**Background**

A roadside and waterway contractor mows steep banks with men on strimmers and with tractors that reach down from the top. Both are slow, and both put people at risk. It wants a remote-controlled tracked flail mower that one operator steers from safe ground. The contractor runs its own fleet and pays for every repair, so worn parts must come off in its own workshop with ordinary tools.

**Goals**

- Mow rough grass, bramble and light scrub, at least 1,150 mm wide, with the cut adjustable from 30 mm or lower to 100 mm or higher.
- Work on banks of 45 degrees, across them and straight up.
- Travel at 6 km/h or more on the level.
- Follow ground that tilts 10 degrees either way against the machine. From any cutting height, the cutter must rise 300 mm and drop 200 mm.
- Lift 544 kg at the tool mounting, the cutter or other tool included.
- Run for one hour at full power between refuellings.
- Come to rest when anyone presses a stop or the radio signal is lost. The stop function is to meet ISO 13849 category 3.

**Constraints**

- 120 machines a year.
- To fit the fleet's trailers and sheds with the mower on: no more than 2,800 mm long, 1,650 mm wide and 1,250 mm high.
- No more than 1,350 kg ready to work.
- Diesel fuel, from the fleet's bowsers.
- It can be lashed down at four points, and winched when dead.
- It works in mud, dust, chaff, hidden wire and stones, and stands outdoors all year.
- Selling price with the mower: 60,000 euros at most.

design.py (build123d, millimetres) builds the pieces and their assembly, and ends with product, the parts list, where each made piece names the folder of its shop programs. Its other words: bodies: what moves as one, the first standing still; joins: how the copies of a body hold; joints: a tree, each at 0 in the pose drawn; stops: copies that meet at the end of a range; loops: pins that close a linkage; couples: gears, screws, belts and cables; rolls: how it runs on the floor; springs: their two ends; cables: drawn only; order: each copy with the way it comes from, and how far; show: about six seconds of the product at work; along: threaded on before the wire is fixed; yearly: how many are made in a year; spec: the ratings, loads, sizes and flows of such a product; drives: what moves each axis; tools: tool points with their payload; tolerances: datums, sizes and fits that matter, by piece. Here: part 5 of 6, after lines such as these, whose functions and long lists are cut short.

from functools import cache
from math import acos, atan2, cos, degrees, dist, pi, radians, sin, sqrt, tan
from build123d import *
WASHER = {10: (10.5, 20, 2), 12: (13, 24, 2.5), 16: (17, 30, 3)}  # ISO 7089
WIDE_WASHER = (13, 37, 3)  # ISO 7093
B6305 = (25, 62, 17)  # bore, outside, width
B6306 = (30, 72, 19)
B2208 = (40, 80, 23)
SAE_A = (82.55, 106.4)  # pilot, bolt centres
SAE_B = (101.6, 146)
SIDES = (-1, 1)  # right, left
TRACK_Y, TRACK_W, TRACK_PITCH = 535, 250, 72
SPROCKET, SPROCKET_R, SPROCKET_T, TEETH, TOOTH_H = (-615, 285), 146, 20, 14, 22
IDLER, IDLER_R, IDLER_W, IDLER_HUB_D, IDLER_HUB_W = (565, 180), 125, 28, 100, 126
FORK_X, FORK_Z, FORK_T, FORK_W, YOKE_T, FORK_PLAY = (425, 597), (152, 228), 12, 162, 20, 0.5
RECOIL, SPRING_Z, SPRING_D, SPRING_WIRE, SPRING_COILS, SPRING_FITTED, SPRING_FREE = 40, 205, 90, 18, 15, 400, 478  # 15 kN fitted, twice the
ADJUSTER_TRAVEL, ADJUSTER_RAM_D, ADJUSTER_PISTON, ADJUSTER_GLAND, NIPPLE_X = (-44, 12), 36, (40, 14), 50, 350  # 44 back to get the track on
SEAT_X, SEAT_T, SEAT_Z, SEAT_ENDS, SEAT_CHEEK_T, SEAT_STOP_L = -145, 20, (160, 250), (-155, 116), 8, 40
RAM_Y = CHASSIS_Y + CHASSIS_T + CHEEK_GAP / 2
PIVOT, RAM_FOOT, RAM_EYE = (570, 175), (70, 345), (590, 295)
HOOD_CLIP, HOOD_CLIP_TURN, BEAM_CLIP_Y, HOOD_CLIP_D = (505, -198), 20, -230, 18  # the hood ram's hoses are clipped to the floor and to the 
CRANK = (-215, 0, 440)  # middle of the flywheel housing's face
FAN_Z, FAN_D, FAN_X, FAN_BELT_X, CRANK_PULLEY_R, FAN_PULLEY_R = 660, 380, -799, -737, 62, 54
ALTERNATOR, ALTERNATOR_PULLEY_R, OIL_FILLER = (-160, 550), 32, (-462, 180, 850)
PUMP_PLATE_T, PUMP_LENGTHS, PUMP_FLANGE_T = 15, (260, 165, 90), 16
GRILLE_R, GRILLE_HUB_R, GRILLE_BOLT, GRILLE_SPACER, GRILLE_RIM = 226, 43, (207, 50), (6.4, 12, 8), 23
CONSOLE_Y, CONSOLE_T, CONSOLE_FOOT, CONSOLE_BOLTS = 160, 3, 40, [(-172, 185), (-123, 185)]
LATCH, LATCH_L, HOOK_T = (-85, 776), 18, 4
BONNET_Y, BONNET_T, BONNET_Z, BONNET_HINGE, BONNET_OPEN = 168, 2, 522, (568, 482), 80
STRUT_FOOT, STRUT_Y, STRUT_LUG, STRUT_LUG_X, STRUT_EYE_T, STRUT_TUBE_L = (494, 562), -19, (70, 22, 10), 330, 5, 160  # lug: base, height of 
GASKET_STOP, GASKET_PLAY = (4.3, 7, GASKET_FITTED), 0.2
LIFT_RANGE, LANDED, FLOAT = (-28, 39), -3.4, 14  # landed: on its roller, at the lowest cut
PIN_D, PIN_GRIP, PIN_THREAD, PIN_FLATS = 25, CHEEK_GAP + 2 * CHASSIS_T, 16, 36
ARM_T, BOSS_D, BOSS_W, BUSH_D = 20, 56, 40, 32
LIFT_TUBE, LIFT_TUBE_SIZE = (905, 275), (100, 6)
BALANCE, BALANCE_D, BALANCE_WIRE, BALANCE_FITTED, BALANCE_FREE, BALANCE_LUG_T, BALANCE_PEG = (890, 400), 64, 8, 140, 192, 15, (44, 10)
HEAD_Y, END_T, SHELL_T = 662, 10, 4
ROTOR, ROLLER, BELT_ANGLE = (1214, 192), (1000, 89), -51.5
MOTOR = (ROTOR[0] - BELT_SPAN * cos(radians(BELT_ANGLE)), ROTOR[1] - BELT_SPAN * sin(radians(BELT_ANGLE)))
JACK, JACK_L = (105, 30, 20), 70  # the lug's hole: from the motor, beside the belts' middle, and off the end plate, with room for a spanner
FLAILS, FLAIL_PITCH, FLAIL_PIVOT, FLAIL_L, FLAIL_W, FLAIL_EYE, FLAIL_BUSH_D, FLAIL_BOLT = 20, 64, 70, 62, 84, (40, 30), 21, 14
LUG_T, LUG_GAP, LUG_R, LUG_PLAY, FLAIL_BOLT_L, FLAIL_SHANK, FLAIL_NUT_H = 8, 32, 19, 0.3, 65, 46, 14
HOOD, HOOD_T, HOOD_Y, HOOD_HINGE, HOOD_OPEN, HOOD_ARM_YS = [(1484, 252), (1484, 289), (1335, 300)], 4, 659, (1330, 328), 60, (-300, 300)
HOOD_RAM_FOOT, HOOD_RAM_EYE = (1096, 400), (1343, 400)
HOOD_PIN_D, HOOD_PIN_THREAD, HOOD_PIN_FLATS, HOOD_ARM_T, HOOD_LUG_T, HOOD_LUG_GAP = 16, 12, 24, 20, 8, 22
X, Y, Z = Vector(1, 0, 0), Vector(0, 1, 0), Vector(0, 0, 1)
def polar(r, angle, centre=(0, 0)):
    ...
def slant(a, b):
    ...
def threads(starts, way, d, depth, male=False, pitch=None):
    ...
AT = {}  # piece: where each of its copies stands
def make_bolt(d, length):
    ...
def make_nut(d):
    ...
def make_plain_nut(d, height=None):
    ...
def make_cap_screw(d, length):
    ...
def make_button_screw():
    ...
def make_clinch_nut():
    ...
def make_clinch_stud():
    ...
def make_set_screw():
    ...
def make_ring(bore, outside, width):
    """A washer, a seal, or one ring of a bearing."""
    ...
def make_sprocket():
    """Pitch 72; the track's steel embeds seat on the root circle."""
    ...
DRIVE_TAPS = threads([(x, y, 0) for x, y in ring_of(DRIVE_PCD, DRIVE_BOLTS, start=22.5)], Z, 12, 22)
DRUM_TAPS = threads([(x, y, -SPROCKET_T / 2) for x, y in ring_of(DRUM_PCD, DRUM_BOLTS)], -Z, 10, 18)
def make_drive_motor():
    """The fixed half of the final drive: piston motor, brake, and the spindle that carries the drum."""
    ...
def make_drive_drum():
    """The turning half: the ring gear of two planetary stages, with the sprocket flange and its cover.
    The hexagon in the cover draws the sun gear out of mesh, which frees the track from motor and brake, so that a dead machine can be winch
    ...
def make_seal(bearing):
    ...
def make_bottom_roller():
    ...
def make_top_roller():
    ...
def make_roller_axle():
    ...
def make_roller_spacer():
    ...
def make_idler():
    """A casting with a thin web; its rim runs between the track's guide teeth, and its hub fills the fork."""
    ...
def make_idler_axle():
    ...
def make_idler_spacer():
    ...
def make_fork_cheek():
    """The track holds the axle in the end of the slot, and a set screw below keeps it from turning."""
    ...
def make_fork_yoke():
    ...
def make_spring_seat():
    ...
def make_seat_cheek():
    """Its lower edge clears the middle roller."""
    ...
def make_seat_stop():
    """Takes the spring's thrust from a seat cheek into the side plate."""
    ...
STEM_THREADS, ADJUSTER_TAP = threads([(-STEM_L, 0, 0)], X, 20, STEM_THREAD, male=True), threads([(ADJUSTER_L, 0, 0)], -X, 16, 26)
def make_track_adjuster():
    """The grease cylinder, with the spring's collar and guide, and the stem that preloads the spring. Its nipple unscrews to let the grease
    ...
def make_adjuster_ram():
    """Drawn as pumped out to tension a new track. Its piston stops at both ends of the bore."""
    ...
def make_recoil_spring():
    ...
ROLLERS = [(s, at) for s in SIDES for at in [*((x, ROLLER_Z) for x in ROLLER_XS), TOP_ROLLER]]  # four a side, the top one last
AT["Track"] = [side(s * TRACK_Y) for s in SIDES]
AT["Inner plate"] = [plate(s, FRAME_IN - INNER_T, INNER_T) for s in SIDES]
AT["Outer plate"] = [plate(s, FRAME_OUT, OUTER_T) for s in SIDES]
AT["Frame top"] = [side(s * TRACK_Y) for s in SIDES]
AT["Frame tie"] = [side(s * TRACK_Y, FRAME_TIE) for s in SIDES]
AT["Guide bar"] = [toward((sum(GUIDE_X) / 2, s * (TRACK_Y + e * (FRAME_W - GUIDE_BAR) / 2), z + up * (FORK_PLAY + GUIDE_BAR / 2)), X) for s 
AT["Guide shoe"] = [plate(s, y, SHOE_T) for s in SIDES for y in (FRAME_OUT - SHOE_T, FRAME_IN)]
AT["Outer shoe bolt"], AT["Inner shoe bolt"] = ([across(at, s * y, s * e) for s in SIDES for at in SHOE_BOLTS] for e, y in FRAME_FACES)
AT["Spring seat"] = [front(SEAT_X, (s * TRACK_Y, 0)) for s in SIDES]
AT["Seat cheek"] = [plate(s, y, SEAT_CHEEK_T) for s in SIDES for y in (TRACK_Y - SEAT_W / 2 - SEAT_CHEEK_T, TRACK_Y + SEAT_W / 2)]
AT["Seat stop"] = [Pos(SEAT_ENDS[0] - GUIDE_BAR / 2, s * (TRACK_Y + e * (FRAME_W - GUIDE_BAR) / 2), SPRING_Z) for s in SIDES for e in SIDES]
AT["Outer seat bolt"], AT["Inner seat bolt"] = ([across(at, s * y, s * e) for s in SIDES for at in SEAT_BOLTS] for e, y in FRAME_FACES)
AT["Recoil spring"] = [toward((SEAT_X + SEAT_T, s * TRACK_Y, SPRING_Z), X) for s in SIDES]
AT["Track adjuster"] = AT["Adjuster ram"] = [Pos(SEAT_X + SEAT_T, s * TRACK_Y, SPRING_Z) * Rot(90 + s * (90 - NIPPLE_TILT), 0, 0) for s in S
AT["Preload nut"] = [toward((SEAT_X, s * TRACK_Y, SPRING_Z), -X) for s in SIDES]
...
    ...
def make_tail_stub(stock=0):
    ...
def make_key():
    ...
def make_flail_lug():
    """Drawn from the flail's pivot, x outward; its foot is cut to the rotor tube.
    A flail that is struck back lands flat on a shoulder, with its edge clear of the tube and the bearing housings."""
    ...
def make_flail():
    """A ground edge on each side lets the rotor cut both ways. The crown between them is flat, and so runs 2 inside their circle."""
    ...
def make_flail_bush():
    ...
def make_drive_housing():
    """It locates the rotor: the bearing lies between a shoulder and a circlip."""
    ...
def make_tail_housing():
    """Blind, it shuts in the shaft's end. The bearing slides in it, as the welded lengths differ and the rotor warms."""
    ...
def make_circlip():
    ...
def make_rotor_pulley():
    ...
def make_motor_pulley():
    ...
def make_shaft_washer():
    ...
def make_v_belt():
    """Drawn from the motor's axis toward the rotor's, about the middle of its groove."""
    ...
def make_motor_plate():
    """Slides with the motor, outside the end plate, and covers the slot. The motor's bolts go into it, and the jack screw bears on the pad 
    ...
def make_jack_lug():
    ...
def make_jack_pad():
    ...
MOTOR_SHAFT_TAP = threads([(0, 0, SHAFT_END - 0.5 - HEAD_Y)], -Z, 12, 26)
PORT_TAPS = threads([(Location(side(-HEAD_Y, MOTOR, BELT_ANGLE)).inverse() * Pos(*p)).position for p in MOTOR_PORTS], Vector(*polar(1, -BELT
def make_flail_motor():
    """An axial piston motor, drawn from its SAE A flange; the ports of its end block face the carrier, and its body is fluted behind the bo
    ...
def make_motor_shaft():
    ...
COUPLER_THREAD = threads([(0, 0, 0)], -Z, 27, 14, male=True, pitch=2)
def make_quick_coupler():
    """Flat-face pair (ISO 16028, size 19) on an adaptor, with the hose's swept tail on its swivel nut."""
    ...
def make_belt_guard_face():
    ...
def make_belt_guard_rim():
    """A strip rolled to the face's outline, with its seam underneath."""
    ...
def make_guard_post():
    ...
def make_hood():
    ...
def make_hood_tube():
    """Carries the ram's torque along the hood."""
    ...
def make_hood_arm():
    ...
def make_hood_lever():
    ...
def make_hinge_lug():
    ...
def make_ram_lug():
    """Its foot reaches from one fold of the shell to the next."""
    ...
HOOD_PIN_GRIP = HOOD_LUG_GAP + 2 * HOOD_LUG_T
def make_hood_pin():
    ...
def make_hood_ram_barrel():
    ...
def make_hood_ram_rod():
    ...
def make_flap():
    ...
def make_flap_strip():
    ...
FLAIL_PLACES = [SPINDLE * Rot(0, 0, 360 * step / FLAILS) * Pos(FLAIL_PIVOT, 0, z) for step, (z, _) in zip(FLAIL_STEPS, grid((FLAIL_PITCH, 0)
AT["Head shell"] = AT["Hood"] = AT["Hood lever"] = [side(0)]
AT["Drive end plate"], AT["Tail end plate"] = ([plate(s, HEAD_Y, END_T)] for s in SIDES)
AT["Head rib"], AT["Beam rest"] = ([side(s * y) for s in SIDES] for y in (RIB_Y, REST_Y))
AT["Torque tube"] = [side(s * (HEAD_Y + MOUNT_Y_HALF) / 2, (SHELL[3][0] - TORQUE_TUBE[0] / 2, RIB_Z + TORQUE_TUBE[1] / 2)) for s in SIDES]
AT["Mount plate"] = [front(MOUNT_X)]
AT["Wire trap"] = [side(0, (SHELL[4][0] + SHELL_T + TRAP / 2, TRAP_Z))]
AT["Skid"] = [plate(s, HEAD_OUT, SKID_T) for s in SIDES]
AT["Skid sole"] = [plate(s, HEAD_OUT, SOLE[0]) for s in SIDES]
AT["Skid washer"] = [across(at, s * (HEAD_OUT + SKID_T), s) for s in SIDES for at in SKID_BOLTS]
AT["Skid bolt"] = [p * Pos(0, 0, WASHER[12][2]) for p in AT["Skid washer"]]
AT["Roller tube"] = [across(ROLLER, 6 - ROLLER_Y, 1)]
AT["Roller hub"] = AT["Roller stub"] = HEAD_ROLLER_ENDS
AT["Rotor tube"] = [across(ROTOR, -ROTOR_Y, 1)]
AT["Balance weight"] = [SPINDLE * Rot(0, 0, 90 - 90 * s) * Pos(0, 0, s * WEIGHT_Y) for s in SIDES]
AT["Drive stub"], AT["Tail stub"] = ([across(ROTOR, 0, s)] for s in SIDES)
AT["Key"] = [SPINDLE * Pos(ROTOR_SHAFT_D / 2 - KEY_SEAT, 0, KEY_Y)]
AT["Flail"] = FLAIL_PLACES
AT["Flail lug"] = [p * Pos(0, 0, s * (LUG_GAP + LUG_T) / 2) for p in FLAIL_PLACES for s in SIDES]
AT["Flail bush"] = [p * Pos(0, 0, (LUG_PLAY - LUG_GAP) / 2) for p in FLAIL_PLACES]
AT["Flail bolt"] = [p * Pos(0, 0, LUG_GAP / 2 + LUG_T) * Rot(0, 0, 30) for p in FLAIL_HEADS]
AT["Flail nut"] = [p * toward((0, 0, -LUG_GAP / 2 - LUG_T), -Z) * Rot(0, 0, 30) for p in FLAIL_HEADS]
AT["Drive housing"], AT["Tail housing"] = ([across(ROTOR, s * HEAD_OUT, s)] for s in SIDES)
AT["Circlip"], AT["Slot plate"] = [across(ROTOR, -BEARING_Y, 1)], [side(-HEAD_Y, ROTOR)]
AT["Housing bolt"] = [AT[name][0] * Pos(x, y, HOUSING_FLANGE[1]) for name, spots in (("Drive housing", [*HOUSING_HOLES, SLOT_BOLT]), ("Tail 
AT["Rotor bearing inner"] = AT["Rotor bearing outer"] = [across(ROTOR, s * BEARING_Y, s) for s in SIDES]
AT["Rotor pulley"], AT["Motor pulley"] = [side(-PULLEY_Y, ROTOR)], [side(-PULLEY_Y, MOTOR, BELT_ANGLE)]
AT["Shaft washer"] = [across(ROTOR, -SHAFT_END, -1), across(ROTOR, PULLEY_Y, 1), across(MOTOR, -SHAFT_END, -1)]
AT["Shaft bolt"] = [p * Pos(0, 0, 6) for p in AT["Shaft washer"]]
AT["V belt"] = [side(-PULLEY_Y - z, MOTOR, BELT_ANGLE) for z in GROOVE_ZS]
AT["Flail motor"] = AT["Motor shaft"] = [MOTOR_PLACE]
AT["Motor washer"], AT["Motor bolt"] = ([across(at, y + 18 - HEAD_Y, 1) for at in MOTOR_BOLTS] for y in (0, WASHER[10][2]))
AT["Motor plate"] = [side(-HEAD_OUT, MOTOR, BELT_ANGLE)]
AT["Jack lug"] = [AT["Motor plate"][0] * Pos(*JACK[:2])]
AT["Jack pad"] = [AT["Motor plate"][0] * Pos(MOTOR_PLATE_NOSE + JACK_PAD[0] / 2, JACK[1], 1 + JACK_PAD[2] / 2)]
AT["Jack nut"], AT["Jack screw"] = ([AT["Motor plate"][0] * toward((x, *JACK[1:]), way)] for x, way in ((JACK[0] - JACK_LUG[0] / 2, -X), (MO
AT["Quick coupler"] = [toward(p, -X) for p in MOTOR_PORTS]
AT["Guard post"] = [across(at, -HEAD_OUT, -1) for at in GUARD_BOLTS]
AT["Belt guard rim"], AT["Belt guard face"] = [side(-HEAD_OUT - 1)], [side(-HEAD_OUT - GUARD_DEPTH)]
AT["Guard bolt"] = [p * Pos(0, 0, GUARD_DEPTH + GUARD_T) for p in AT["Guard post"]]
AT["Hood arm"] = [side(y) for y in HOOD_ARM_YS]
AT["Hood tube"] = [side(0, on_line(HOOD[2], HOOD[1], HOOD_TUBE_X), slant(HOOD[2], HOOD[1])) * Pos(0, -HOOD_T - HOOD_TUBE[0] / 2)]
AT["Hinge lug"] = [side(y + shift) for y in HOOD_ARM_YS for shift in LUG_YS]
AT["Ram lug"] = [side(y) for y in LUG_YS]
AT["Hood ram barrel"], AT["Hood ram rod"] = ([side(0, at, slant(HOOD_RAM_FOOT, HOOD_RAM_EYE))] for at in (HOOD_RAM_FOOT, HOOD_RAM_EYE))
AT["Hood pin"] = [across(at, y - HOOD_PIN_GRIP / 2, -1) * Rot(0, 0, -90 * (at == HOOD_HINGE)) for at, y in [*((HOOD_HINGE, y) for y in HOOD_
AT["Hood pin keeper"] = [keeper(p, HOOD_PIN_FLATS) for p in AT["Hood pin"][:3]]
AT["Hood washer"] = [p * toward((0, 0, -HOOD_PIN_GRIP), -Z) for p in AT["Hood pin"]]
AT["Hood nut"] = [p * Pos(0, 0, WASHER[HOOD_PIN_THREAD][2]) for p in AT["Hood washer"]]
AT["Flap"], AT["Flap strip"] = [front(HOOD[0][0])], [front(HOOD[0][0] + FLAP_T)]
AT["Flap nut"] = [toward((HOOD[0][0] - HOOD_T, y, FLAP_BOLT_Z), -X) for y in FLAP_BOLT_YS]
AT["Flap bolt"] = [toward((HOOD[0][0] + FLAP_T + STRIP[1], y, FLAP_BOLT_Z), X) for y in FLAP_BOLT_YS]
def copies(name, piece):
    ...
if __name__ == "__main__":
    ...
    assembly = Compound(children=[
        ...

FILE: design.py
        *copies("Spring seat", make_spring_seat()),  # Spring seat
        *copies("Seat cheek", make_seat_cheek()),  # Seat cheek
        *copies("Seat stop", make_seat_stop()),  # Seat stop
        *copies("Outer seat bolt", make_bolt(8, 20)),  # Outer seat bolt
        *copies("Inner seat bolt", make_bolt(8, 25)),  # Inner seat bolt
        *copies("Recoil spring", make_recoil_spring()),  # Recoil spring
        *copies("Track adjuster", make_track_adjuster()),  # Track adjuster
        *copies("Adjuster ram", make_adjuster_ram()),  # Adjuster ram
        *copies("Preload nut", make_nut(20)),  # Preload nut
        *copies("Fork yoke", make_fork_yoke()),  # Fork yoke
        *copies("Fork cheek", make_fork_cheek()),  # Fork cheek
        *copies("Yoke bolt", make_bolt(16, 40)),  # Yoke bolt
        *copies("Idler", make_idler()),  # Idler
        *copies("Idler axle", make_idler_axle()),  # Idler axle
        *copies("Idler spacer", make_idler_spacer()),  # Idler spacer
        *copies("Idler bearing inner", make_ring(B6306[0], 44.6, B6306[2])),  # Idler bearing inner
        *copies("Idler bearing outer", make_ring(45, *B6306[1:])),  # Idler bearing outer
        *copies("Idler seal", make_seal(B6306)),  # Idler seal
        *copies("Axle set screw", make_set_screw()),  # Axle set screw
        *copies("Bottom roller", make_bottom_roller()),  # Bottom roller
        *copies("Top roller", make_top_roller()),  # Top roller
        *copies("Roller axle", make_roller_axle()),  # Roller axle
        *copies("Roller spacer", make_roller_spacer()),  # Roller spacer
        *copies("Wheel bearing inner", make_ring(B6305[0], 36.6, B6305[2])),  # Wheel bearing inner
        *copies("Wheel bearing outer", make_ring(37, *B6305[1:])),  # Wheel bearing outer
        *copies("Wheel seal", make_seal(B6305)),  # Wheel seal
        *copies("Axle washer", make_ring(*WIDE_WASHER)),  # Axle washer
        *copies("Axle bolt", make_bolt(12, 30)),  # Axle bolt
        *copies("Drive motor", make_drive_motor()),  # Drive motor
        *copies("Drive bolt", make_bolt(12, 30)),  # Drive bolt
        *copies("Drive drum", make_drive_drum()),  # Drive drum
        *copies("Sprocket", make_sprocket()),  # Sprocket
        *copies("Sprocket screw", make_cap_screw(10, 35)),  # Sprocket screw
        *copies("Frame washer", make_ring(*WASHER[12])),  # Frame washer
        *copies("Frame bolt", make_bolt(12, 25)),  # Frame bolt
        *copies("Grommet", make_grommet()),  # Grommet
        *copies("Chassis side", make_chassis_side()),  # Chassis side
        *copies("Ram rail", make_ram_rail()),  # Ram rail
        *copies("Cross tube", make_cross_tube()),  # Cross tube
        *copies("Tube flange", make_tube_flange()),  # Tube flange
        *copies("Belly pan", make_belly_pan()),  # Belly pan
        *copies("Floor plate", make_floor_plate()),  # Floor plate
        *copies("Radiator shelf", make_radiator_shelf()),  # Radiator shelf
        *copies("Engine bearer", make_engine_bearer()),  # Engine bearer
        *copies("Lashing eye", make_lashing_eye()),  # Lashing eye
        *copies("Engine", make_engine()),  # Engine
        *copies("Crankshaft", make_crankshaft()),  # Crankshaft
        *copies("Fan", make_fan()),  # Fan
        *copies("Alternator pulley", make_alternator_pulley()),  # Alternator pulley
        *copies("Fan belt", make_fan_belt()),  # Fan belt
        *copies("Fan belt cover", make_fan_belt_cover()),  # Fan belt cover
        *copies("Engine mount", make_engine_mount()),  # Engine mount
        *copies("Mount nut", make_nut(10)),  # Mount nut
        *copies("Mount bolt", make_bolt(10, 25)),  # Mount bolt
        *copies("Coupling", make_coupling()),  # Coupling
        *copies("Coupling bolt", make_bolt(8, 20)),  # Coupling bolt
        *copies("Pump plate", make_pump_plate()),  # Pump plate
        *copies("Plate bolt", make_bolt(10, 30)),  # Plate bolt
        *copies("Track pump", make_track_pump()),  # Track pump
        *copies("Pump shaft", make_pump_shaft()),  # Pump shaft
        *copies("Flail pump", make_flail_pump()),  # Flail pump
        *copies("Gear pump", make_gear_pump()),  # Gear pump
        *copies("Pump bolt", make_bolt(12, 30)),  # Pump bolt
        *copies("Gear pump bolt", make_bolt(10, 30)),  # Gear pump bolt
        *copies("Valve block", make_valve_block()),  # Valve block
        *copies("Valve bolt", make_bolt(8, 16)),  # Valve bolt
        *copies("Accumulator", make_accumulator()),  # Accumulator
        *copies("Accumulator bolt", make_bolt(8, 16)),  # Accumulator bolt
        *copies("Silencer", make_silencer()),  # Silencer
        *copies("Heat shield", make_heat_shield()),  # Heat shield
        *copies("Exhaust bolt", make_bolt(8, 20)),  # Exhaust bolt
        *copies("Silencer guard", make_silencer_guard()),  # Silencer guard
        *copies("Guard end", make_guard_end()),  # Guard end
        *copies("Shield bolt", make_bolt(6, 12)),  # Shield bolt
        *copies("Right side guard", make_right_side_guard()),  # Right side guard
        *copies("Left side guard", make_left_side_guard()),  # Left side guard
        *copies("Side guard bolt", make_bolt(8, 12)),  # Side guard bolt
        *copies("Radiator", make_radiator()),  # Radiator
        *copies("Cleaner shelf", make_cleaner_shelf()),  # Cleaner shelf
        *copies("Intake hood", make_intake_hood()),  # Intake hood
        *copies("Radiator bolt", make_bolt(10, 20)),  # Radiator bolt
        *copies("Fan shroud", make_fan_shroud()),  # Fan shroud
        *copies("Fan ring", make_fan_ring()),  # Fan ring
        *copies("Clinch nut", make_clinch_nut()),  # Clinch nut
        *copies("Shroud bolt", make_bolt(6, 12)),  # Shroud bolt

        *copies("Chaff screen", make_chaff_screen()),  # Chaff screen
        *copies("Screen strap", make_screen_strap()),  # Screen strap
        *copies("Strap bolt", make_bolt(6, 16)),  # Strap bolt
        *copies("Fan guard", make_fan_guard()),  # Fan guard
        *copies("Fan guard bolt", make_bolt(6, 12)),  # Fan guard bolt
        *copies("Belt screen", make_belt_screen()),  # Belt screen
        *copies("Screen bolt", make_bolt(6, 12)),  # Screen bolt
        *copies("Screen nut", make_nut(6)),  # Screen nut
        *copies("Fan grille", make_fan_grille()),  # Fan grille
        *copies("Grille spacer", make_ring(*GRILLE_SPACER)),  # Grille spacer
        *copies("Grille bolt", make_bolt(6, 20)),  # Grille bolt
        *copies("Stay bolt", make_bolt(6, 12)),  # Stay bolt
        *copies("Intake bolt", make_bolt(6, 20)),  # Intake bolt
        *copies("Intake nut", make_nut(6)),  # Intake nut
        *copies("Air cleaner", make_air_cleaner()),  # Air cleaner
        *copies("Cleaner clip", make_cleaner_clip()),  # Cleaner clip
        *copies("Right console side", make_right_console_side()),  # Right console side
        *copies("Left console side", make_left_console_side()),  # Left console side
        *copies("Console bolt", make_bolt(8, 12)),  # Console bolt
        *copies("Console shelf", make_console_shelf()),  # Console shelf
        *copies("Shelf bolt", make_bolt(6, 16)),  # Shelf bolt
        *copies("Shelf nut", make_nut(6)),  # Shelf nut
        *copies("Deck nut", make_nut(6)),  # Deck nut
        *copies("Deck", make_deck()),  # Deck
        *copies("Bonnet", make_bonnet()),  # Bonnet
        *copies("Nose panel", make_nose_panel()),  # Nose panel
        *copies("Fuel tank wrap", make_fuel_tank_wrap()),  # Fuel tank wrap
        *copies("Deck bolt", make_bolt(6, 16)),  # Deck bolt
        *copies("Oil tank base", make_oil_tank_base()),  # Oil tank base
        *copies("Oil tank wall", make_oil_tank_wall()),  # Oil tank wall
        *copies("Oil tank lid", make_oil_tank_lid()),  # Oil tank lid
        *copies("Oil tank back", make_oil_tank_back()),  # Oil tank back
        *copies("Oil spigot", make_oil_spigot()),  # Oil spigot
        *copies("Drain boss", make_drain_boss()),  # Drain boss
        *copies("Drain plug", make_drain_plug()),  # Drain plug
        *copies("Oil tank pad", make_oil_tank_pad()),  # Oil tank pad
        *copies("Tank bolt", make_bolt(8, 16)),  # Tank bolt
        *copies("Return filter", make_return_filter()),  # Return filter
        *copies("Breather", make_breather()),  # Breather
        *copies("Filter bolt", make_bolt(8, 20)),  # Filter bolt
        *copies("Fuel tank base", make_fuel_tank_base()),  # Fuel tank base
        *copies("Fuel tank side", make_fuel_tank_side()),  # Fuel tank side
        *copies("Filler neck", make_filler_neck()),  # Filler neck
        *copies("Fuel cap", make_fuel_cap()),  # Fuel cap
        *copies("Fuel spigot", make_fuel_spigot()),  # Fuel spigot
        *copies("Fuel pick-up", make_fuel_pick_up()),  # Fuel pick-up
        *copies("Fuel filter", make_fuel_filter()),  # Fuel filter
        *copies("Fuel filter bolt", make_bolt(6, 20)),  # Fuel filter bolt
        *copies("Fuel filter nut", make_nut(6)),  # Fuel filter nut
        *copies("Fuel tank bolt", make_bolt(6, 16)),  # Fuel tank bolt
        *copies("Fuel tank nut", make_nut(6)),  # Fuel tank nut
        *copies("Nose bar", make_nose_bar()),  # Nose bar
        *copies("Nose screw", make_button_screw()),  # Nose screw
        *copies("Catch peg", make_catch_peg()),  # Catch peg
        *copies("Strut lug", make_strut_lug()),  # Strut lug
        *copies("Strut screw", make_strut_screw()),  # Strut screw
        *copies("Gas strut rod", make_gas_strut_rod()),  # Gas strut rod
        *copies("Gas strut tube", make_gas_strut_tube()),  # Gas strut tube
        *copies("Hinge boss", make_hinge_boss()),  # Hinge boss
        *copies("Hinge bush", make_hinge_bush()),  # Hinge bush
        *copies("Hinge bolt", make_bolt(8, 20)),  # Hinge bolt
        *copies("Latch body", make_latch_body()),  # Latch body
        *copies("Latch spindle", make_latch_spindle()),  # Latch spindle
        *copies("Latch hook", make_latch_hook()),  # Latch hook
        *copies("Hook screw", make_bolt(6, 10)),  # Hook screw
        *copies("Battery tray", make_battery_tray()),  # Battery tray
        *copies("Battery", make_battery()),  # Battery
        *copies("Battery clamp", make_battery_clamp()),  # Battery clamp
        *copies("Battery bolt", make_bolt(8, 220)),  # Battery bolt
        *copies("Stop button", make_stop_button()),  # Stop button
        *copies("Aerial", make_aerial()),  # Aerial
        *copies("Panel nut", make_panel_nut()),  # Panel nut
        *copies("Receiver", make_receiver()),  # Receiver
        *copies("Fuse box", make_fuse_box()),  # Fuse box
        *copies("Box screw", make_cap_screw(5, 16)),  # Box screw
        *copies("Case screw", make_cap_screw(5, 25)),  # Case screw
        *copies("Box nut", make_nut(5)),  # Box nut
        *copies("Aerial nut", make_nut(6)),  # Aerial nut
        *copies("Battery terminal", make_battery_terminal()),  # Battery terminal
        *copies("Battery isolator", make_battery_isolator()),  # Battery isolator
        *copies("Twin loom clip", make_clip(15)),  # Twin loom clip
        *copies("Loom clip", make_clip(8)),  # Loom clip
        *copies("Loom stud", make_clinch_stud()),  # Loom stud
        *copies("Battery cable clip", make_clip(10)),  # Battery cable clip
        *copies("Hose clip", make_clip(22)),  # Hose clip
        *copies("Hood hose clip", make_clip(HOOD_CLIP_D)),  # Hood hose clip
        *copies("Hose post", make_hose_post()),  # Hose post
        *copies("Hose clamp", make_hose_clamp()),  # Hose clamp
        *copies("Hose clamp bolt", make_bolt(6, 80)),  # Hose clamp bolt
        *copies("Clip bolt", make_bolt(6, 16)),  # Clip bolt
        *copies("Hose clip bolt", make_bolt(6, 10)),  # Hose clip bolt
        *copies("Clip nut", make_nut(6)),  # Clip nut
        *copies("Horn", make_horn()),  # Horn
        *copies("Horn bolt", make_bolt(8, 12)),  # Horn bolt
        *copies("Controller case", make_controller_case()),  # Controller case
        *copies("Board post", make_board_post()),  # Board post
        *copies("Controller board", make_controller_board()),  # Controller board
        *copies("Board screw", make_cap_screw(3, 5)),  # Board screw
        *copies("Controller gasket", make_controller_gasket()),  # Controller gasket
        *copies("Controller lid", make_controller_lid()),  # Controller lid
        *copies("Lid screw", make_cap_screw(4, 12)),  # Lid screw
        *copies("Controller socket", make_controller_socket()),  # Controller socket
        *copies("Gasket stop", make_ring(*GASKET_STOP)),  # Gasket stop
        *copies("Socket gasket", make_socket_gasket()),  # Socket gasket
        *copies("Socket screw", make_cap_screw(3, 10)),  # Socket screw
        *copies("Loom plug", make_loom_plug()),  # Loom plug
        *copies("Lift arm", make_lift_arm()),  # Lift arm
        *copies("Pivot boss", make_pivot_boss()),  # Pivot boss
        *copies("Pivot bush", make_pin_bush(BOSS_W)),  # Pivot bush
        *copies("Eye bush", make_pin_bush(ARM_T)),  # Eye bush
        *copies("Lift tube", make_lift_tube()),  # Lift tube
        *copies("Float sleeve", make_float_sleeve()),  # Float sleeve
        *copies("Float bush", make_float_bush()),  # Float bush
        *copies("Lift ram barrel", make_lift_ram_barrel()),  # Lift ram barrel
        *copies("Lift ram rod", make_lift_ram_rod()),  # Lift ram rod
        *copies("Pivot pin", make_pivot_pin()),  # Pivot pin
        *copies("Pin keeper", make_pin_keeper()),  # Pin keeper
        *copies("Pin washer", make_ring(*WASHER[PIN_THREAD])),  # Pin washer
        *copies("Pin nut", make_nut(16)),  # Pin nut
        *copies("Tool plate", make_tool_plate()),  # Tool plate
        *copies("King pin", make_king_pin()),  # King pin
        *copies("King washer", make_king_washer()),  # King washer
        *copies("King bolt", make_bolt(20, 40)),  # King bolt
        *copies("Float peg", make_float_peg()),  # Float peg
        *copies("Spring post", make_spring_post()),  # Spring post
        *copies("Spring lug", make_spring_lug()),  # Spring lug
        *copies("Spring peg", make_spring_peg()),  # Spring peg
        *copies("Balance spring", make_balance_spring()),  # Balance spring
        *copies("Hitch beam", make_hitch_beam()),  # Hitch beam
        *copies("Hitch bolt", make_bolt(16, 40)),  # Hitch bolt
        *copies("Head shell", make_head_shell()),  # Head shell
        *copies("Hood", make_hood()),  # Hood
        *copies("Hood lever", make_hood_lever()),  # Hood lever
        *copies("Drive end plate", make_drive_end_plate()),  # Drive end plate
        *copies("Tail end plate", make_tail_end_plate()),  # Tail end plate
        *copies("Head rib", make_head_rib()),  # Head rib
        *copies("Beam rest", make_beam_rest()),  # Beam rest
        *copies("Torque tube", make_torque_tube()),  # Torque tube
        *copies("Mount plate", make_mount_plate()),  # Mount plate
        *copies("Wire trap", make_wire_trap()),  # Wire trap
        *copies("Skid", make_skid()),  # Skid
        *copies("Skid sole", make_skid_sole()),  # Skid sole
        *copies("Skid washer", make_ring(*WASHER[12])),  # Skid washer
        *copies("Skid bolt", make_bolt(12, 20)),  # Skid bolt
        *copies("Roller tube", make_roller_tube()),  # Roller tube
        *copies("Roller hub", make_roller_hub()),  # Roller hub
        *copies("Roller stub", make_roller_stub()),  # Roller stub
        *copies("Rotor tube", make_rotor_tube()),  # Rotor tube
        *copies("Balance weight", make_balance_weight()),  # Balance weight
        *copies("Drive stub", make_drive_stub()),  # Drive stub
        *copies("Tail stub", make_tail_stub()),  # Tail stub
        *copies("Key", make_key()),  # Key
        *copies("Flail", make_flail()),  # Flail
        *copies("Flail lug", make_flail_lug()),  # Flail lug
        *copies("Flail bush", make_flail_bush()),  # Flail bush
        *copies("Flail bolt", make_bolt(FLAIL_BOLT, FLAIL_BOLT_L)),  # Flail bolt
        *copies("Flail nut", make_plain_nut(FLAIL_BOLT, FLAIL_NUT_H)),  # Flail nut
        *copies("Drive housing", make_drive_housing()),  # Drive housing
        *copies("Tail housing", make_tail_housing()),  # Tail housing
        *copies("Circlip", make_circlip()),  # Circlip
        *copies("Slot plate", make_slot_plate()),  # Slot plate
        *copies("Housing bolt", make_bolt(8, 20)),  # Housing bolt
        *copies("Rotor bearing inner", make_ring(B2208[0], 53, B2208[2])),  # Rotor bearing inner
        *copies("Rotor bearing outer", make_ring(53.4, *B2208[1:])),  # Rotor bearing outer
        *copies("Rotor pulley", make_rotor_pulley()),  # Rotor pulley
        *copies("Motor pulley", make_motor_pulley()),  # Motor pulley
        *copies("Shaft washer", make_shaft_washer()),  # Shaft washer
        *copies("Shaft bolt", make_bolt(12, 25)),  # Shaft bolt
        *copies("V belt", make_v_belt()),  # V belt
        *copies("Flail motor", make_flail_motor()),  # Flail motor
        *copies("Motor shaft", make_motor_shaft()),  # Motor shaft
        *copies("Motor washer", make_ring(*WASHER[10])),  # Motor washer
        *copies("Motor bolt", make_bolt(10, 45)),  # Motor bolt
        *copies("Motor plate", make_motor_plate()),  # Motor plate
        *copies("Jack lug", make_jack_lug()),  # Jack lug
        *copies("Jack pad", make_jack_pad()),  # Jack pad
        *copies("Jack nut", make_plain_nut(10)),  # Jack nut
        *copies("Jack screw", make_bolt(10, JACK_L)),  # Jack screw
        *copies("Quick coupler", make_quick_coupler()),  # Quick coupler
        *copies("Guard post", make_guard_post()),  # Guard post
        *copies("Belt guard rim", make_belt_guard_rim()),  # Belt guard rim
        *copies("Belt guard face", make_belt_guard_face()),  # Belt guard face
        *copies("Guard bolt", make_bolt(8, 16)),  # Guard bolt
        *copies("Hood arm", make_hood_arm()),  # Hood arm
        *copies("Hood tube", make_hood_tube()),  # Hood tube
        *copies("Hinge lug", make_hinge_lug()),  # Hinge lug
        *copies("Ram lug", make_ram_lug()),  # Ram lug
        *copies("Hood ram barrel", make_hood_ram_barrel()),  # Hood ram barrel
        *copies("Hood ram rod", make_hood_ram_rod()),  # Hood ram rod
        *copies("Hood pin", make_hood_pin()),  # Hood pin
        *copies("Hood pin keeper", make_pin_keeper()),  # Hood pin keeper
        *copies("Hood washer", make_ring(*WASHER[HOOD_PIN_THREAD])),  # Hood washer
        *copies("Hood nut", make_nut(12)),  # Hood nut
        *copies("Flap", make_flap()),  # Flap
        *copies("Flap strip", make_flap_strip()),  # Flap strip
        *copies("Flap nut", make_nut(8)),  # Flap nut
        *copies("Flap bolt", make_bolt(8, 25)),  # Flap bolt
    ])

# ================================================================ Product

S355, S235, DC01, C45, WEAR = "structural steel S355", "mild steel S235", "steel DC01", "steel C45", "wear steel 450 HB"
DARK, YELLOW, ZINC, RUBBER = "#2b3139 paint", "#f0b000 paint", "zinc steel", "black rubber"
DIESEL = "three-cylinder diesel engine 40 hp at 3000 rpm, SAE 5, with suction fan, belt cover, side oil filler, proportional fuel actuator, 12 V starter with relay, and 40 A alternator with speed terminal"
FINAL_DRIVE = "hydraulic track motor with two-stage planetary gearbox, towing disconnect and spring brake 1800 N m, 330 cc/rev, 250 bar"
TANDEM = "tandem closed-circuit piston pump 2 x 14 cc, 250 bar, SAE B, with 20 bar charge pump and proportional 12 V coils"
PISTON_MOTOR = "hydraulic axial piston motor 19 cc, 350 bar, SAE A"
LIFT_RAM = "double-acting hydraulic cylinder 50/25 x 134, 180 bar"
HOOD_RAM = "double-acting hydraulic cylinder 32/16 x 67, 180 bar"
ROTOR_BEARING = "sealed self-aligning ball bearing 2208-2RS C3, 40x80x23"
WHEEL_BEARING = "sealed ball bearing 6305-2RS C3, 25x62x17"
IDLER_BEARING = "sealed ball bearing 6306-2RS C3, 30x72x19"
AIR_CLEANER = "cyclone air cleaner 6 inch with band and clips"
QUARTER_TURN = "quarter-turn latch 22 mm with detent, 8 mm square"
GAS_STRUT = "gas strut 18/8 with eyes, 250 N, stroke 100"
ADJUSTER = "grease track adjuster, 36 mm ram, stroke 56"


def made(material, finish, *names):
    return {name: {"folder": name.lower().replace(" ", "_").replace("-", "_"), "material": material, "finish": finish} for name in names}


def bought(what, finish, material, grams, listed=()):
    return {"bought": what, "finish": finish, "material": material, "grams": grams, **({"threads": listed} if listed else {})}


def standard(size):
    return {"bought": size}


def locked(size, by="thread lock"):
    return standard(f"{size} with {by}")


PIECES = {
    **made(S355, DARK, "Chassis side", "Ram rail", "Cross tube", "Tube flange", "Belly pan", "Floor plate", "Radiator shelf", "Engine bearer", "Inner plate",
           "Outer plate", "Frame top", "Guide bar", "Spring seat", "Seat cheek", "Fork yoke", "Fork cheek", "Lift arm", "Pivot boss", "Lift tube", "Float sleeve",
           "Tool plate", "King pin", "Float peg", "Hitch beam", "Roller tube", "Roller hub", "Rotor tube", "Drive stub", "Tail stub", "Flail lug", "Flap strip",
           "Battery clamp", "Spring post", "Spring lug", "Spring peg", "Seat stop", "Pin keeper", "Frame tie", "Lashing eye", "Balance weight"),
    **made(S355, YELLOW, "Head shell", "Drive end plate", "Tail end plate", "Head rib", "Mount plate", "Wire trap", "Guard post", "Hinge lug", "Ram lug", "Hood",
           "Hood tube", "Hood arm", "Hood lever", "Beam rest", "Torque tube", "Jack lug", "Slot plate"),
    **made(S235, DARK, "Fan shroud", "Screen strap", "Cleaner shelf", "Intake hood", "Right console side", "Left console side", "Console shelf", "Oil tank base",
           "Oil tank wall", "Oil tank back", "Oil tank lid", "Oil spigot", "Hinge boss", "Oil tank pad", "Drain boss", "Strut lug", "Fuel tank base", "Fuel tank wrap",
           "Fuel tank side", "Filler neck", "Fuel spigot", "Battery tray", "Fan ring"),
    **made(S235, "steel", "Fuel pick-up"),
    **made(S235, YELLOW, "Deck", "Nose bar", "Catch peg"),
    **made(DC01, DARK, "Chaff screen", "Fan guard", "Fan grille", "Silencer guard", "Guard end", "Heat shield", "Right side guard", "Left side guard", "Nose panel", "Belt screen"),
    **made(DC01, YELLOW, "Bonnet", "Belt guard face", "Belt guard rim"),
    **made(WEAR, DARK, "Sprocket", "Skid", "Skid sole"),
    **made(C45, DARK, "Guide shoe", "Bottom roller", "Top roller", "Pump plate"),
    **made(C45, ZINC, "Roller axle", "Roller spacer", "Idler spacer", "Roller stub", "Pivot pin", "Hood pin", "King washer", "Shaft washer",
           "Drive housing", "Tail housing", "Rotor pulley", "Motor pulley", "Hinge bush", "Flail bush"),
    **made("ductile iron", DARK, "Idler"),
    **made("alloy steel 42CrMo4", DARK, "Flail"),
    **made("spring steel", "black paint", "Recoil spring", "Balance spring"),
    **made("alloy steel 42CrMo4", ZINC, "Idler axle"),
    **made(S235, ZINC, "Latch hook"),
    **made(S355, ZINC, "Motor plate", "Jack pad"),
    **made("aluminium 6061-T6", "aluminium", "Controller case"),
    **made("aluminium 5052-H32", "aluminium", "Controller lid"),
    **made("rubber EPDM", RUBBER, "Controller gasket", "Socket gasket", "Flap"),
    **made("FR4", "green plastic", "Controller board"),
    **made(S355, DARK, "Hose post"),
    "Hood pin keeper": {"folder": "pin_keeper", "material": S355, "finish": YELLOW},
    "Track": bought("rubber track 250 x 72 x 46, deep lug, steel cords and embeds", "#26231f rubber", "rubber", 58000),
    "Drive motor": bought(FINAL_DRIVE, DARK, "cast iron", 15000, DRIVE_TAPS),
    "Drive drum": bought(FINAL_DRIVE, "#4a4d52 paint", "cast iron", 12000, DRUM_TAPS),
    "Track adjuster": bought(ADJUSTER, DARK, "steel", 7000, STEM_THREADS),
    "Adjuster ram": bought(ADJUSTER, "chrome", "steel", 950, ADJUSTER_TAP),
    "Engine": bought(DIESEL, "#24282c paint", "cast iron", 126000, ENGINE_TAPS),
    "Crankshaft": bought(DIESEL, "steel", "steel", 32000, FLYWHEEL_TAPS),
    "Fan": bought(DIESEL, "black plastic", "PA6", 1800),
    "Fan belt cover": bought(DIESEL, "black paint", "steel", 1900),
    "Fan belt": bought("fan belt AVX13 x 975", RUBBER, "rubber", 120),
    "Engine mount": bought("captive cone engine mount 60 x 40, M10, 150 kg, 400 N/mm sideways, snubbed at 3 mm", RUBBER, "steel", 350, MOUNT_THREADS),
    "Coupling": bought("flexible flywheel coupling SAE 6.5, splined hub 13T 16/32", "black plastic", "steel", 2400),
    "Track pump": bought(TANDEM, DARK, "cast iron", 19000, pad_taps(SAE_B, PUMP_LENGTHS[0], 12)),
    "Pump shaft": bought(TANDEM, "steel", "steel", 380),
    "Flail pump": bought("closed-circuit piston pump 21 cc, 350 bar, SAE B, with charge pump and proportional 12 V coils", DARK, "cast iron", 13500, pad_taps(SAE_A, PUMP_LENGTHS[1], 10)),
    "Gear pump": bought("gear pump 4.5 cc, 180 bar, SAE A", "aluminium", "aluminium", 2400),
    "Valve block": bought("three-spool solenoid valve block 12 V with relief, restrictors, load-holding valves, and lift float and brake release valves on charge pressure", "#1f5c55 paint", "cast iron", 9200),
    "Accumulator": bought("diaphragm accumulator 0.5 L, 210 bar, nitrogen at 12 bar, on a ported foot", "black paint", "steel", 2600),
    "Silencer": bought("exhaust silencer 110 x 370", "black paint", "steel", 4800, SILENCER_TAPS),
    "Radiator": bought("side-by-side radiator and oil cooler 554 x 480 x 70, with 1.5 bar oil bypass and oil temperature switch 85 C", "black paint", "aluminium", 14000, RAD_TAPS),
    "Air cleaner": bought(AIR_CLEANER, "#33373f plastic", "PP", 1900),
    "Cleaner clip": bought(AIR_CLEANER, ZINC, "steel", 12),
    "Fuel filter": bought("diesel filter and water separator 10 micron, with shut-off cock and self-priming feed pump 12 V 12 W", "aluminium", "aluminium", 1100),
    "Return filter": bought("tank-top return filter 10 micron, 90 L/min, with 1.5 bar bypass and O-ring", "aluminium", "aluminium", 900),
    "Breather": bought("pressurised filler breather M20x1.5, 0.35 bar relief and vacuum valve, with dipstick and seal", "black plastic", "PA6", 90, BREATHER_THREAD),
    "Fuel cap": bought("fuel cap M48x2 with seal and roll-over vent", "black plastic", "PA6", 40, CAP_THREAD),
    "Latch body": bought(QUARTER_TURN, "chrome", "zinc", 45, LATCH_THREAD),
    "Latch spindle": bought(QUARTER_TURN, "chrome", "zinc", 18, SPINDLE_TAP),
    "Panel nut": bought("panel nut M22x1.5", "chrome", "brass", 12, PANEL_THREAD),
    "Battery": bought("starter battery 12 V 45 Ah, JIS B24, sealed", "black plastic", "PP", 13000),
    "Stop button": bought("emergency stop button 22 mm, 2 NC, 16 A", "red plastic", "PA6", 70, STOP_THREAD),
    "Aerial": bought("stub antenna 434 MHz", "black plastic", "ABS", 40, AERIAL_THREAD),
    "Receiver": bought("radio receiver 434 MHz with CAN, tilt sensor and two monitored 16 A stop relays in series (ISO 13849 category 3), 12 V 3 W", "#70757a plastic", "PA6", 450),
    "Fuse box": bought("sealed fuse box 12 V, 15 A fuse and 3 A fuse, with main switch", "black plastic", "PA6", 500),
    "Horn": bought("horn 12 V 24 W", "black paint", "steel", 220),
    "Controller socket": bought("sealed 35-way header AMPSEAL, upright, panel flange with four M3 inserts, 8 A a way", "black plastic", "PBT-GF30", 45, SOCKET_TAPS),
    "Loom plug": bought("sealed 35-way plug AMPSEAL, keyed, with latch, for cores to 1.25 mm2", "black plastic", "PA6", 40),
    "Board post": bought("hexagon spacer M3 x 5, male-female", "brass", "brass", 1, POST_THREADS),
    "Lift ram barrel": bought(LIFT_RAM, "#4b5560 paint", "steel", 4200),
    "Lift ram rod": bought(LIFT_RAM, "chrome", "steel", 2200),
    "Hood ram barrel": bought(HOOD_RAM, DARK, "steel", 850),
    "Hood ram rod": bought(HOOD_RAM, "chrome", "steel", 450),
    "Flail motor": bought(PISTON_MOTOR, DARK, "cast iron", 9500, PORT_TAPS),
    "Motor shaft": bought(PISTON_MOTOR, "steel", "steel", 1300, MOTOR_SHAFT_TAP),
    "Quick coupler": bought("flat-face quick coupling ISO 16028 size 19, M27x2, with 45 degree swept hose tail", ZINC, "steel", 1100, COUPLER_THREAD),
    "V belt": bought("V-belt XPA 832, one of a matched set", RUBBER, "rubber", 90),
    "Key": bought("parallel key DIN 6885 A 10x8x36", "steel", "steel", 21),
    "Wheel bearing inner": bought(WHEEL_BEARING, "steel", "steel", 70),
    "Wheel bearing outer": bought(WHEEL_BEARING, "steel", "steel", 160),
    "Idler bearing inner": bought(IDLER_BEARING, "steel", "steel", 115),
    "Idler bearing outer": bought(IDLER_BEARING, "steel", "steel", 235),
    "Wheel seal": bought("cassette shaft seal 35x62x10, NBR, for mud", RUBBER, "rubber NBR", 50),
    "Idler seal": bought("cassette shaft seal 40x72x10, NBR, for mud", RUBBER, "rubber NBR", 70),
    "Grille spacer": bought("spacer 6.4 x 12 x 8", ZINC, "steel", 5),
    "Gasket stop": bought("spacer 4.3 x 7 x 1.6", ZINC, "steel", 0.3),
    "Circlip": bought("circlip for bores DIN 472 80 x 2.5", "blackened steel", "spring steel", 24) | {"flexible": True},
    "Rotor bearing inner": bought(ROTOR_BEARING, "steel", "steel", 170),
    "Rotor bearing outer": bought(ROTOR_BEARING, "steel", "steel", 360),
    "Axle washer": bought("washer ISO 7093 M12", ZINC, "steel", 22),
    "Pin washer": standard("ISO7089 M16"),
    "Hood washer": standard("ISO7089 M12"),
    "Battery bolt": bought("hexagon head screw ISO 4014 M8 x 220", ZINC, "steel", 92, threads([(0, 0, -179)], -Z, 8, 41, male=True)),
    "Axle set screw": locked("ISO4026 M6x12"),
    "Nose screw": locked("ISO7380 M6x10") | {"finish": "blackened steel"},
    "Shield bolt": locked("ISO4017 M6x12", "serrated locking face"),
    "Exhaust bolt": locked("ISO4017 M8x20", "serrated locking face"),
    "Hose clip bolt": locked("ISO4017 M6x10"),
    "Hose clamp bolt": locked("ISO4017 M6x80"),
    "Hook screw": locked("ISO4017 M6x10"),
    "Shroud bolt": locked("ISO4017 M6x12"),
    "Fan guard bolt": locked("ISO4017 M6x12"),
    "Stay bolt": locked("ISO4017 M6x12"),
    "Strap bolt": locked("ISO4017 M6x16"),
    "Fuel tank bolt": locked("ISO4017 M6x16"),
    "Shelf bolt": standard("ISO4017 M6x16"),
    "Deck bolt": standard("ISO4017 M6x16"),
    "Clip bolt": standard("ISO4017 M6x16"),
    "Intake bolt": standard("ISO4017 M6x20"),
    "Fuel filter bolt": standard("ISO4017 M6x20"),
    "Grille bolt": locked("ISO4017 M6x20"),
    "Screen bolt": standard("ISO4017 M6x12"),
    "Side guard bolt": locked("ISO4017 M8x12"),
    "Console bolt": locked("ISO4017 M8x12"),
    "Horn bolt": locked("ISO4017 M8x12"),
    "Valve bolt": locked("ISO4017 M8x16"),
    "Accumulator bolt": locked("ISO4017 M8x16"),
    "Guard bolt": locked("ISO4017 M8x16"),
    "Tank bolt": locked("ISO4017 M8x16"),
    "Outer seat bolt": locked("ISO4017 M8x20"),
    "Coupling bolt": locked("ISO4017 M8x20"),
    "Hinge bolt": locked("ISO4017 M8x20"),
    "Housing bolt": locked("ISO4017 M8x20"),
    "Filter bolt": locked("ISO4017 M8x20"),
    "Inner seat bolt": locked("ISO4017 M8x25"),
    "Flap bolt": standard("ISO4017 M8x25"),
    "Outer shoe bolt": locked("ISO4017 M10x20"),
    "Radiator bolt": locked("ISO4017 M10x20"),
    "Inner shoe bolt": locked("ISO4017 M10x25"),
    "Mount bolt": locked("ISO4017 M10x25"),
    "Plate bolt": locked("ISO4017 M10x30"),
    "Gear pump bolt": locked("ISO4017 M10x30"),
    "Motor bolt": locked("ISO4017 M10x45"),
    "Jack screw": standard("ISO4017 M10x70"),
    "Skid bolt": locked("ISO4017 M12x20"),
    "Shaft bolt": locked("ISO4017 M12x25"),
    "Frame bolt": locked("ISO4017 M12x25"),
    "Axle bolt": locked("ISO4017 M12x30"),
    "Drive bolt": locked("ISO4017 M12x30"),
    "Pump bolt": locked("ISO4017 M12x30"),
    "Flail bolt": bought("flail bolt M14 x 65, class 10.9, hexagon head, plain shank 46", ZINC, "steel", 105, threads([(0, 0, -FLAIL_SHANK)], -Z, FLAIL_BOLT, FLAIL_BOLT_L - FLAIL_SHANK, male=True)),
    "Hitch bolt": locked("ISO4017 M16x40"),
    "Yoke bolt": locked("ISO4017 M16x40"),
    "King bolt": locked("ISO4017 M20x40"),
    "Box nut": standard("ISO7040 M5"),
    "Shelf nut": standard("ISO7040 M6"),
    "Deck nut": standard("ISO7040 M6"),
    "Intake nut": standard("ISO7040 M6"),
    "Fuel tank nut": standard("ISO7040 M6"),
    "Aerial nut": standard("ISO7040 M6"),
    "Clip nut": standard("ISO7040 M6"),
    "Screen nut": standard("ISO7040 M6"),
    "Fuel filter nut": standard("ISO7040 M6"),
    "Flap nut": standard("ISO7040 M8"),
    "Mount nut": standard("ISO7040 M10"),
    "Hood nut": standard("ISO7040 M12"),
    "Flail nut": bought("all-metal lock nut ISO 7042 M14, class 10", ZINC, "steel", 26, threads([(0, 0, 0)], Z, FLAIL_BOLT, FLAIL_NUT_H)),
    "Jack nut": standard("ISO4032 M10"),
    "Pin nut": standard("ISO7040 M16"),
    "Preload nut": standard("ISO7040 M20"),
    "Sprocket screw": locked("ISO4762 M10x35"),
    "Lid screw": locked("ISO4762 M4x12"),
    "Board screw": locked("ISO4762 M3x5"),
    "Socket screw": locked("ISO4762 M3x10"),
    "Box screw": standard("ISO4762 M5x16"),
    "Case screw": standard("ISO4762 M5x25"),
    "Frame washer": standard("ISO7089 M12"),
    "Skid washer": standard("ISO7089 M12"),
    "Motor washer": standard("ISO7089 M10"),
    "Clinch nut": standard("CLINCH M6"),
    "Loom stud": standard("STUD M6x15"),
    "Loom clip": bought("rubber-lined P-clip 8 mm, M6", ZINC, "steel", 8),
    "Twin loom clip": bought("rubber-lined P-clip 15 mm, M6", ZINC, "steel", 11),
    "Battery cable clip": bought("rubber-lined P-clip 10 mm, M6", ZINC, "steel", 9),
    "Hose clip": bought("rubber-lined P-clip 22 mm, M6", ZINC, "steel", 13),
    "Hood hose clip": bought("rubber-lined P-clip 18 mm, M6", ZINC, "steel", 12),
    "Hose clamp": bought("hose clamp DIN 3015-1, group 6, 54 mm, with steel cover plate", "black plastic", "PP", 140),
    "Grommet": bought("open rubber grommet 80 mm for 8 mm plate", RUBBER, "rubber NBR", 25),
    "Battery terminal": bought("battery terminal clamp with insulating cap and 30 A fuse", "black plastic", "brass", 110),
    "Battery isolator": bought("battery terminal clamp with isolator switch 12 V 300 A", "black plastic", "brass", 190),
    "Alternator pulley": bought(DIESEL, "steel", "steel", 450),
    "Drain plug": bought("screw plug M14x1.5 with captive NBR seal", ZINC, "steel", 30, PLUG_THREAD),
    "Gas strut tube": bought(GAS_STRUT, "black paint", "steel", 110),
    "Gas strut rod": bought(GAS_STRUT, "chrome", "steel", 70),
    "Strut screw": bought("shoulder screw ISO 7379 8 x 6, M6, with thread lock", "blackened steel", "steel", 10, STRUT_SCREW_THREAD),
    "Pivot bush": bought("graphite-plugged bronze bush 25x32x40", "bronze", "bronze", 95),
    "Eye bush": bought("graphite-plugged bronze bush 25x32x20", "bronze", "bronze", 48),
    "Float bush": bought("graphite-filled wrapped bronze bush 60x65x60, flange 75", "bronze", "bronze", 270),
}
for name in ("Pivot pin", "Hood pin"):
    grip, d = (PIN_GRIP, PIN_THREAD) if name == "Pivot pin" else (HOOD_PIN_GRIP, HOOD_PIN_THREAD)
    PIECES[name]["threads"] = threads([(0, 0, -grip - 3)], -Z, d, d + 4, male=True)

def every(*names):
    return [f"{name}-{k + 1}" for name in names for k in range(len(AT[name]))]


def nth(k, of, *names):
    """The copies that belong to the k-th of so many like units."""
    return [copy for name in names for copy in every(name)[k * len(AT[name]) // of:(k + 1) * len(AT[name]) // of]]


def some(name, *numbers):
    return [f"{name}-{n}" for n in numbers]


def rings(which, k):
    """The inner rings, outer rings or seals of the k-th wheel: eight track rollers, the head's roller, and two idlers."""
    wheel, n = ("Wheel", k) if k < 9 else ("Idler", k - 9)
    return some(f"{wheel} seal" if which == "seal" else f"{wheel} bearing {which}", 2 * n + 1, 2 * n + 2)


def spot(at, y=0):
    return [at[0], y, at[1]]


def hinge(name, on, at, axis=(0, 1, 0), **more):
    return {"name": name, "type": "hinge", "on": on, "moves": name, "at": at, "axis": axis, **more}


def slide(name, on, at, axis, travel, **more):
    return {"name": name, "type": "slide", "on": on, "moves": name, "at": at, "axis": axis, "range": travel, **more}


def join(how, firsts, seconds):
    return [[a, b, how] for a in firsts for b in seconds]


def put(names, way=None, travel=0, **more):
    return {"put": [names] if isinstance(names, str) else names, **({"from": tuple(way), "travel": travel} if way else {}), **more}


def fit(name, travel, names=None, back=False):
    """Steps that bring copies in along their own axes, those that come the same way together."""
    ways = {}
    for copy in names or every(name):
        way = AT[name][int(copy.rpartition("-")[2]) - 1].z_axis.direction * (-1 if back else 1)
        ways.setdefault(tuple(round(v, 4) + 0 for v in way), []).append(copy)
    return [put(same, way, travel) for way, same in ways.items()]


def group(name, *steps):
    return {"group": name, "steps": list(steps)}


HANDS = list(enumerate(zip(("right", "left"), SIDES)))
ROLLER_NAMES = [f"{hand} {which} roller" for hand in ("right", "left") for which in ("rear", "middle", "front", "top")]
ROLLER_COPIES = [*nth(0, 2, "Bottom roller", "Top roller"), *nth(1, 2, "Bottom roller", "Top roller")]
LIFT_AXIS = (0, -1, 0)  # up is positive
RAM_WAY, HOOD_RAM_WAY = spot(polar(1, slant(RAM_FOOT, RAM_EYE))), spot(polar(1, slant(HOOD_RAM_FOOT, HOOD_RAM_EYE)))

# ---- What moves as one
BODIES = {
    "frame": [],
    "crank": every("Crankshaft", "Coupling", "Coupling bolt", "Pump shaft"),
    "fan": every("Fan"),
    "alternator": every("Alternator pulley"),
    "bonnet": every("Bonnet", "Nose bar", "Nose panel", "Nose screw", "Catch peg") + ["Strut lug-2", "Strut screw-2"],
    "strut rod": every("Gas strut rod"),
    "strut tube": every("Gas strut tube"),
    "latch": every("Latch spindle", "Latch hook", "Hook screw"),
    "lift": every("Lift arm", "Pivot boss", "Pivot bush", "Eye bush", "Lift tube", "Float sleeve", "Float bush", "Spring post", "Balance spring") + ["Spring peg-1"],
    "float": ["Spring peg-2", "Hood hose clip-2", "Hose clip bolt-3"] + every("Spring lug", "Tool plate", "King pin", "King washer", "King bolt", "Float peg", "Hitch beam", "Hitch bolt", "Head shell", "Drive end plate", "Tail end plate", "Head rib", "Mount plate",
                   "Wire trap", "Skid", "Skid sole", "Skid bolt", "Roller stub", "Drive housing", "Tail housing", "Circlip", "Slot plate", "Housing bolt", "Rotor bearing outer", "V belt", "Flail motor", "Motor washer", "Motor bolt", "Quick coupler",
                   "Guard post", "Belt guard rim", "Belt guard face", "Guard bolt", "Hinge lug", "Ram lug", "Hood pin keeper", "Beam rest", "Torque tube", "Skid washer",
                   "Motor plate", "Jack pad", "Jack lug", "Jack nut", "Jack screw") + rings("inner", 8) + some("Axle washer", 17, 18) + some("Axle bolt", 17, 18)
             + [copy for name in ("Hood pin", "Hood washer", "Hood nut") for copy in some(name, 1, 2, 3)],
    "flail motor": every("Motor shaft", "Motor pulley") + ["Shaft washer-3", "Shaft bolt-3"],
    "rotor": every("Rotor tube", "Balance weight", "Drive stub", "Tail stub", "Key", "Flail lug", "Flail bush", "Flail bolt", "Flail nut", "Rotor bearing inner", "Rotor pulley") + some("Shaft washer", 1, 2) + some("Shaft bolt", 1, 2),
    "head roller": every("Roller tube", "Roller hub") + rings("outer", 8) + rings("seal", 8),
    "hood": every("Hood", "Hood tube", "Hood arm", "Hood lever", "Flap", "Flap strip", "Flap bolt", "Flap nut"),
    "hood ram": every("Hood ram barrel"),
    "hood rod": every("Hood ram rod") + nth(3, 4, "Hood pin", "Hood washer", "Hood nut"),
    **{f"flail {k + 1}": [copy] for k, copy in enumerate(every("Flail"))},
    **{name: [ROLLER_COPIES[k], *rings("outer", k), *rings("seal", k)] for k, name in enumerate(ROLLER_NAMES)},
}
JOINTS = [
    hinge("crank", "frame", list(CRANK), (1, 0, 0)),
    hinge("fan", "frame", [FAN_BELT_X, 0, FAN_Z], (1, 0, 0)),
    hinge("alternator", "frame", [FAN_BELT_X, *ALTERNATOR], (1, 0, 0)),
    hinge("latch", "frame", spot(LATCH, -CONSOLE_Y), range=[0, 90], holds_by=every("Latch body", "Latch spindle")),
    hinge("bonnet", "frame", spot(BONNET_HINGE), range=[0, BONNET_OPEN], after={"latch": 90}, holds_by=every("Gas strut tube", "Gas strut rod")),
    hinge("strut rod", "frame", spot(STRUT_FOOT, STRUT_Y), range=[0, 104]),
    slide("strut tube", "strut rod", spot(STRUT_HEAD, STRUT_Y), spot(polar(1, slant(STRUT_FOOT, STRUT_HEAD))), [-1, STRUT_OPEN - STRUT_SHUT]),
    hinge("lift", "frame", spot(PIVOT), LIFT_AXIS, range=LIFT_RANGE),
    hinge("float", "lift", spot(LIFT_TUBE), (1, 0, 0), range=[-FLOAT, FLOAT], after={"lift": 24}, holds_by="load"),
    hinge("flail motor", "float", spot(MOTOR, -HEAD_Y)),
    hinge("rotor", "float", spot(ROTOR)),
    hinge("head roller", "float", spot(ROLLER)),
    hinge("hood", "float", spot(HOOD_HINGE), LIFT_AXIS, range=[0, HOOD_OPEN]),
    hinge("hood ram", "float", spot(HOOD_RAM_FOOT), range=[-10, 10]),
    slide("hood rod", "hood ram", spot(HOOD_RAM_EYE), HOOD_RAM_WAY, [HOOD_SHORT - HOOD_LONG, 0]),
    *(hinge(f"flail {k + 1}", "rotor", list(place.position), slack=True) for k, place in enumerate(FLAIL_PLACES)),
    *(hinge(name, "frame", spot(at, s * TRACK_Y)) for name, (s, at) in zip(ROLLER_NAMES, ROLLERS)),
]
STOPS = [
    {"joint": "bonnet", "at": 0, "between": ["Catch peg-1", "Right console side-1"]},
    {"joint": "bonnet", "at": BONNET_OPEN, "between": ["Gas strut tube-1", "Gas strut rod-1"]},
    {"joint": "float", "at": FLOAT, "between": ["Float peg-1", "Lift tube-1"]},
    {"joint": "float", "at": -FLOAT, "between": ["Float peg-2", "Lift tube-1"]},
]
LOOPS = [
    {"between": ["hood rod", "hood"], "at": spot(HOOD_RAM_EYE), "axis": [0, 1, 0]},
    {"between": ["strut tube", "bonnet"], "at": spot(STRUT_HEAD, STRUT_Y), "axis": [0, 1, 0]},
]
COUPLES = [
    *({"follows": "rotor", "drive": "flail motor", "between": ["Rotor pulley-1", "Motor pulley-1"], "belt": belt} for belt in every("V belt")),
    {"follows": "fan", "drive": "crank", "between": ["Fan-1", "Crankshaft-1"], "belt": "Fan belt-1"},
    {"follows": "alternator", "drive": "crank", "between": ["Alternator pulley-1", "Crankshaft-1"], "belt": "Fan belt-1"},
]
DRIVES = [
    {"joint": "crank", "by": ["Engine-1", "Crankshaft-1"], "rated": 95, "peak": 105, "speed": 18000},
    {"joint": "lift", "by": ["Lift ram barrel-1", "Lift ram rod-1"], "rated": 4600, "peak": 4800, "speed": 20, "brake": True},
    {"joint": "flail motor", "by": ["Flail motor-1", "Motor shaft-1"], "rated": 60, "peak": 100, "speed": 18000},
    {"joint": "hood", "by": ["Hood ram barrel-1", "Hood ram rod-1"], "rated": 350, "peak": 420, "speed": 40, "brake": True},
]
SPRINGS = [{"copy": "Balance spring-1", "from": ["lift", spot(BALANCE, -BALANCE_FITTED)], "to": ["float", spot(BALANCE)]}]
for k, (hand, s) in HANDS:
    y, drawn = s * TRACK_Y, dist(RAM_FOOT, RAM_EYE)
    BODIES[f"{hand} sprocket"] = nth(k, 2, "Drive drum", "Sprocket", "Sprocket screw")
    BODIES[f"{hand} adjuster"] = nth(k, 2, "Track adjuster", "Preload nut")
    BODIES[f"{hand} fork"] = nth(k, 2, "Fork yoke", "Fork cheek", "Adjuster ram", "Yoke bolt", "Idler axle", "Idler spacer", "Axle set screw") + rings("inner", 9 + k)
    BODIES[f"{hand} idler"] = nth(k, 2, "Idler") + rings("outer", 9 + k) + rings("seal", 9 + k)
    BODIES[f"{hand} ram"] = nth(k, 2, "Lift ram barrel")
    BODIES[f"{hand} rod"] = nth(k, 2, "Lift ram rod") + nth(4 + k, 6, "Pivot pin", "Pin washer", "Pin nut")
    JOINTS += [
        hinge(f"{hand} sprocket", "frame", spot(SPROCKET, y)),
        slide(f"{hand} adjuster", "frame", [SEAT_X, y, SPRING_Z], (1, 0, 0), [-RECOIL, 0]),
        slide(f"{hand} fork", f"{hand} adjuster", [FORK_X[0], y, SPRING_Z], (1, 0, 0), ADJUSTER_TRAVEL, holds_by=nth(k, 2, "Track adjuster", "Adjuster ram")),  # by the grease behind its ram
        hinge(f"{hand} idler", f"{hand} fork", spot(IDLER, y)),
        hinge(f"{hand} ram", "frame", spot(RAM_FOOT, s * RAM_Y), range=[-5, 5]),
        slide(f"{hand} rod", f"{hand} ram", spot(RAM_EYE, s * RAM_Y), RAM_WAY, [LIFT_SHUT - drawn, LIFT_OPEN - drawn]),
    ]
    STOPS += [{"joint": f"{hand} adjuster", "at": at, "between": nth(k, 2, name, "Spring seat")} for at, name in ((0, "Preload nut"), (-RECOIL, "Track adjuster"))]
    LOOPS.append({"between": [f"{hand} rod", "lift"], "at": spot(RAM_EYE, s * RAM_Y), "axis": [0, 1, 0]})
    COUPLES += [{"follows": name, "drive": f"{hand} sprocket", "between": [wheel, f"Sprocket-{k + 1}"], "belt": f"Track-{k + 1}"}
                for name, wheel in [(f"{hand} idler", f"Idler-{k + 1}"), *zip(ROLLER_NAMES[4 * k:4 * k + 4], ROLLER_COPIES[4 * k:4 * k + 4])]]
    DRIVES.append({"joint": f"{hand} sprocket", "by": nth(k, 2, "Drive motor", "Drive drum"), "rated": 1000, "peak": 1200, "speed": 690, "brake": True})
    SPRINGS.append({"copy": f"Recoil spring-{k + 1}", "from": ["frame", [SEAT_X + SEAT_T, y, SPRING_Z]], "to": [f"{hand} adjuster", [SEAT_X + SEAT_T + SPRING_FITTED, y, SPRING_Z]]})

# ---- Joins: MIG fillet welds, TIG on the tanks and thin covers; bushes, bearing rings and clinch parts are pressed
JOINS = [
    *join("weld", every("Cross tube"), every("Chassis side", "Ram rail", "Floor plate")),
    *join("weld", every("Chassis side"), every("Belly pan", "Radiator shelf")),
    *join("weld", every("Floor plate"), every("Battery tray", "Hose post")),
    *([base, eye, "weld"] for base, eye in zip(some("Cross tube", 2, 2) + every("Chassis side"), every("Lashing eye"))),
    *join("clamp", every("Battery"), every("Battery terminal", "Battery isolator")),
    *join("solder", every("Controller board"), every("Controller socket")),
    *join("snap", every("Controller socket"), every("Loom plug")),
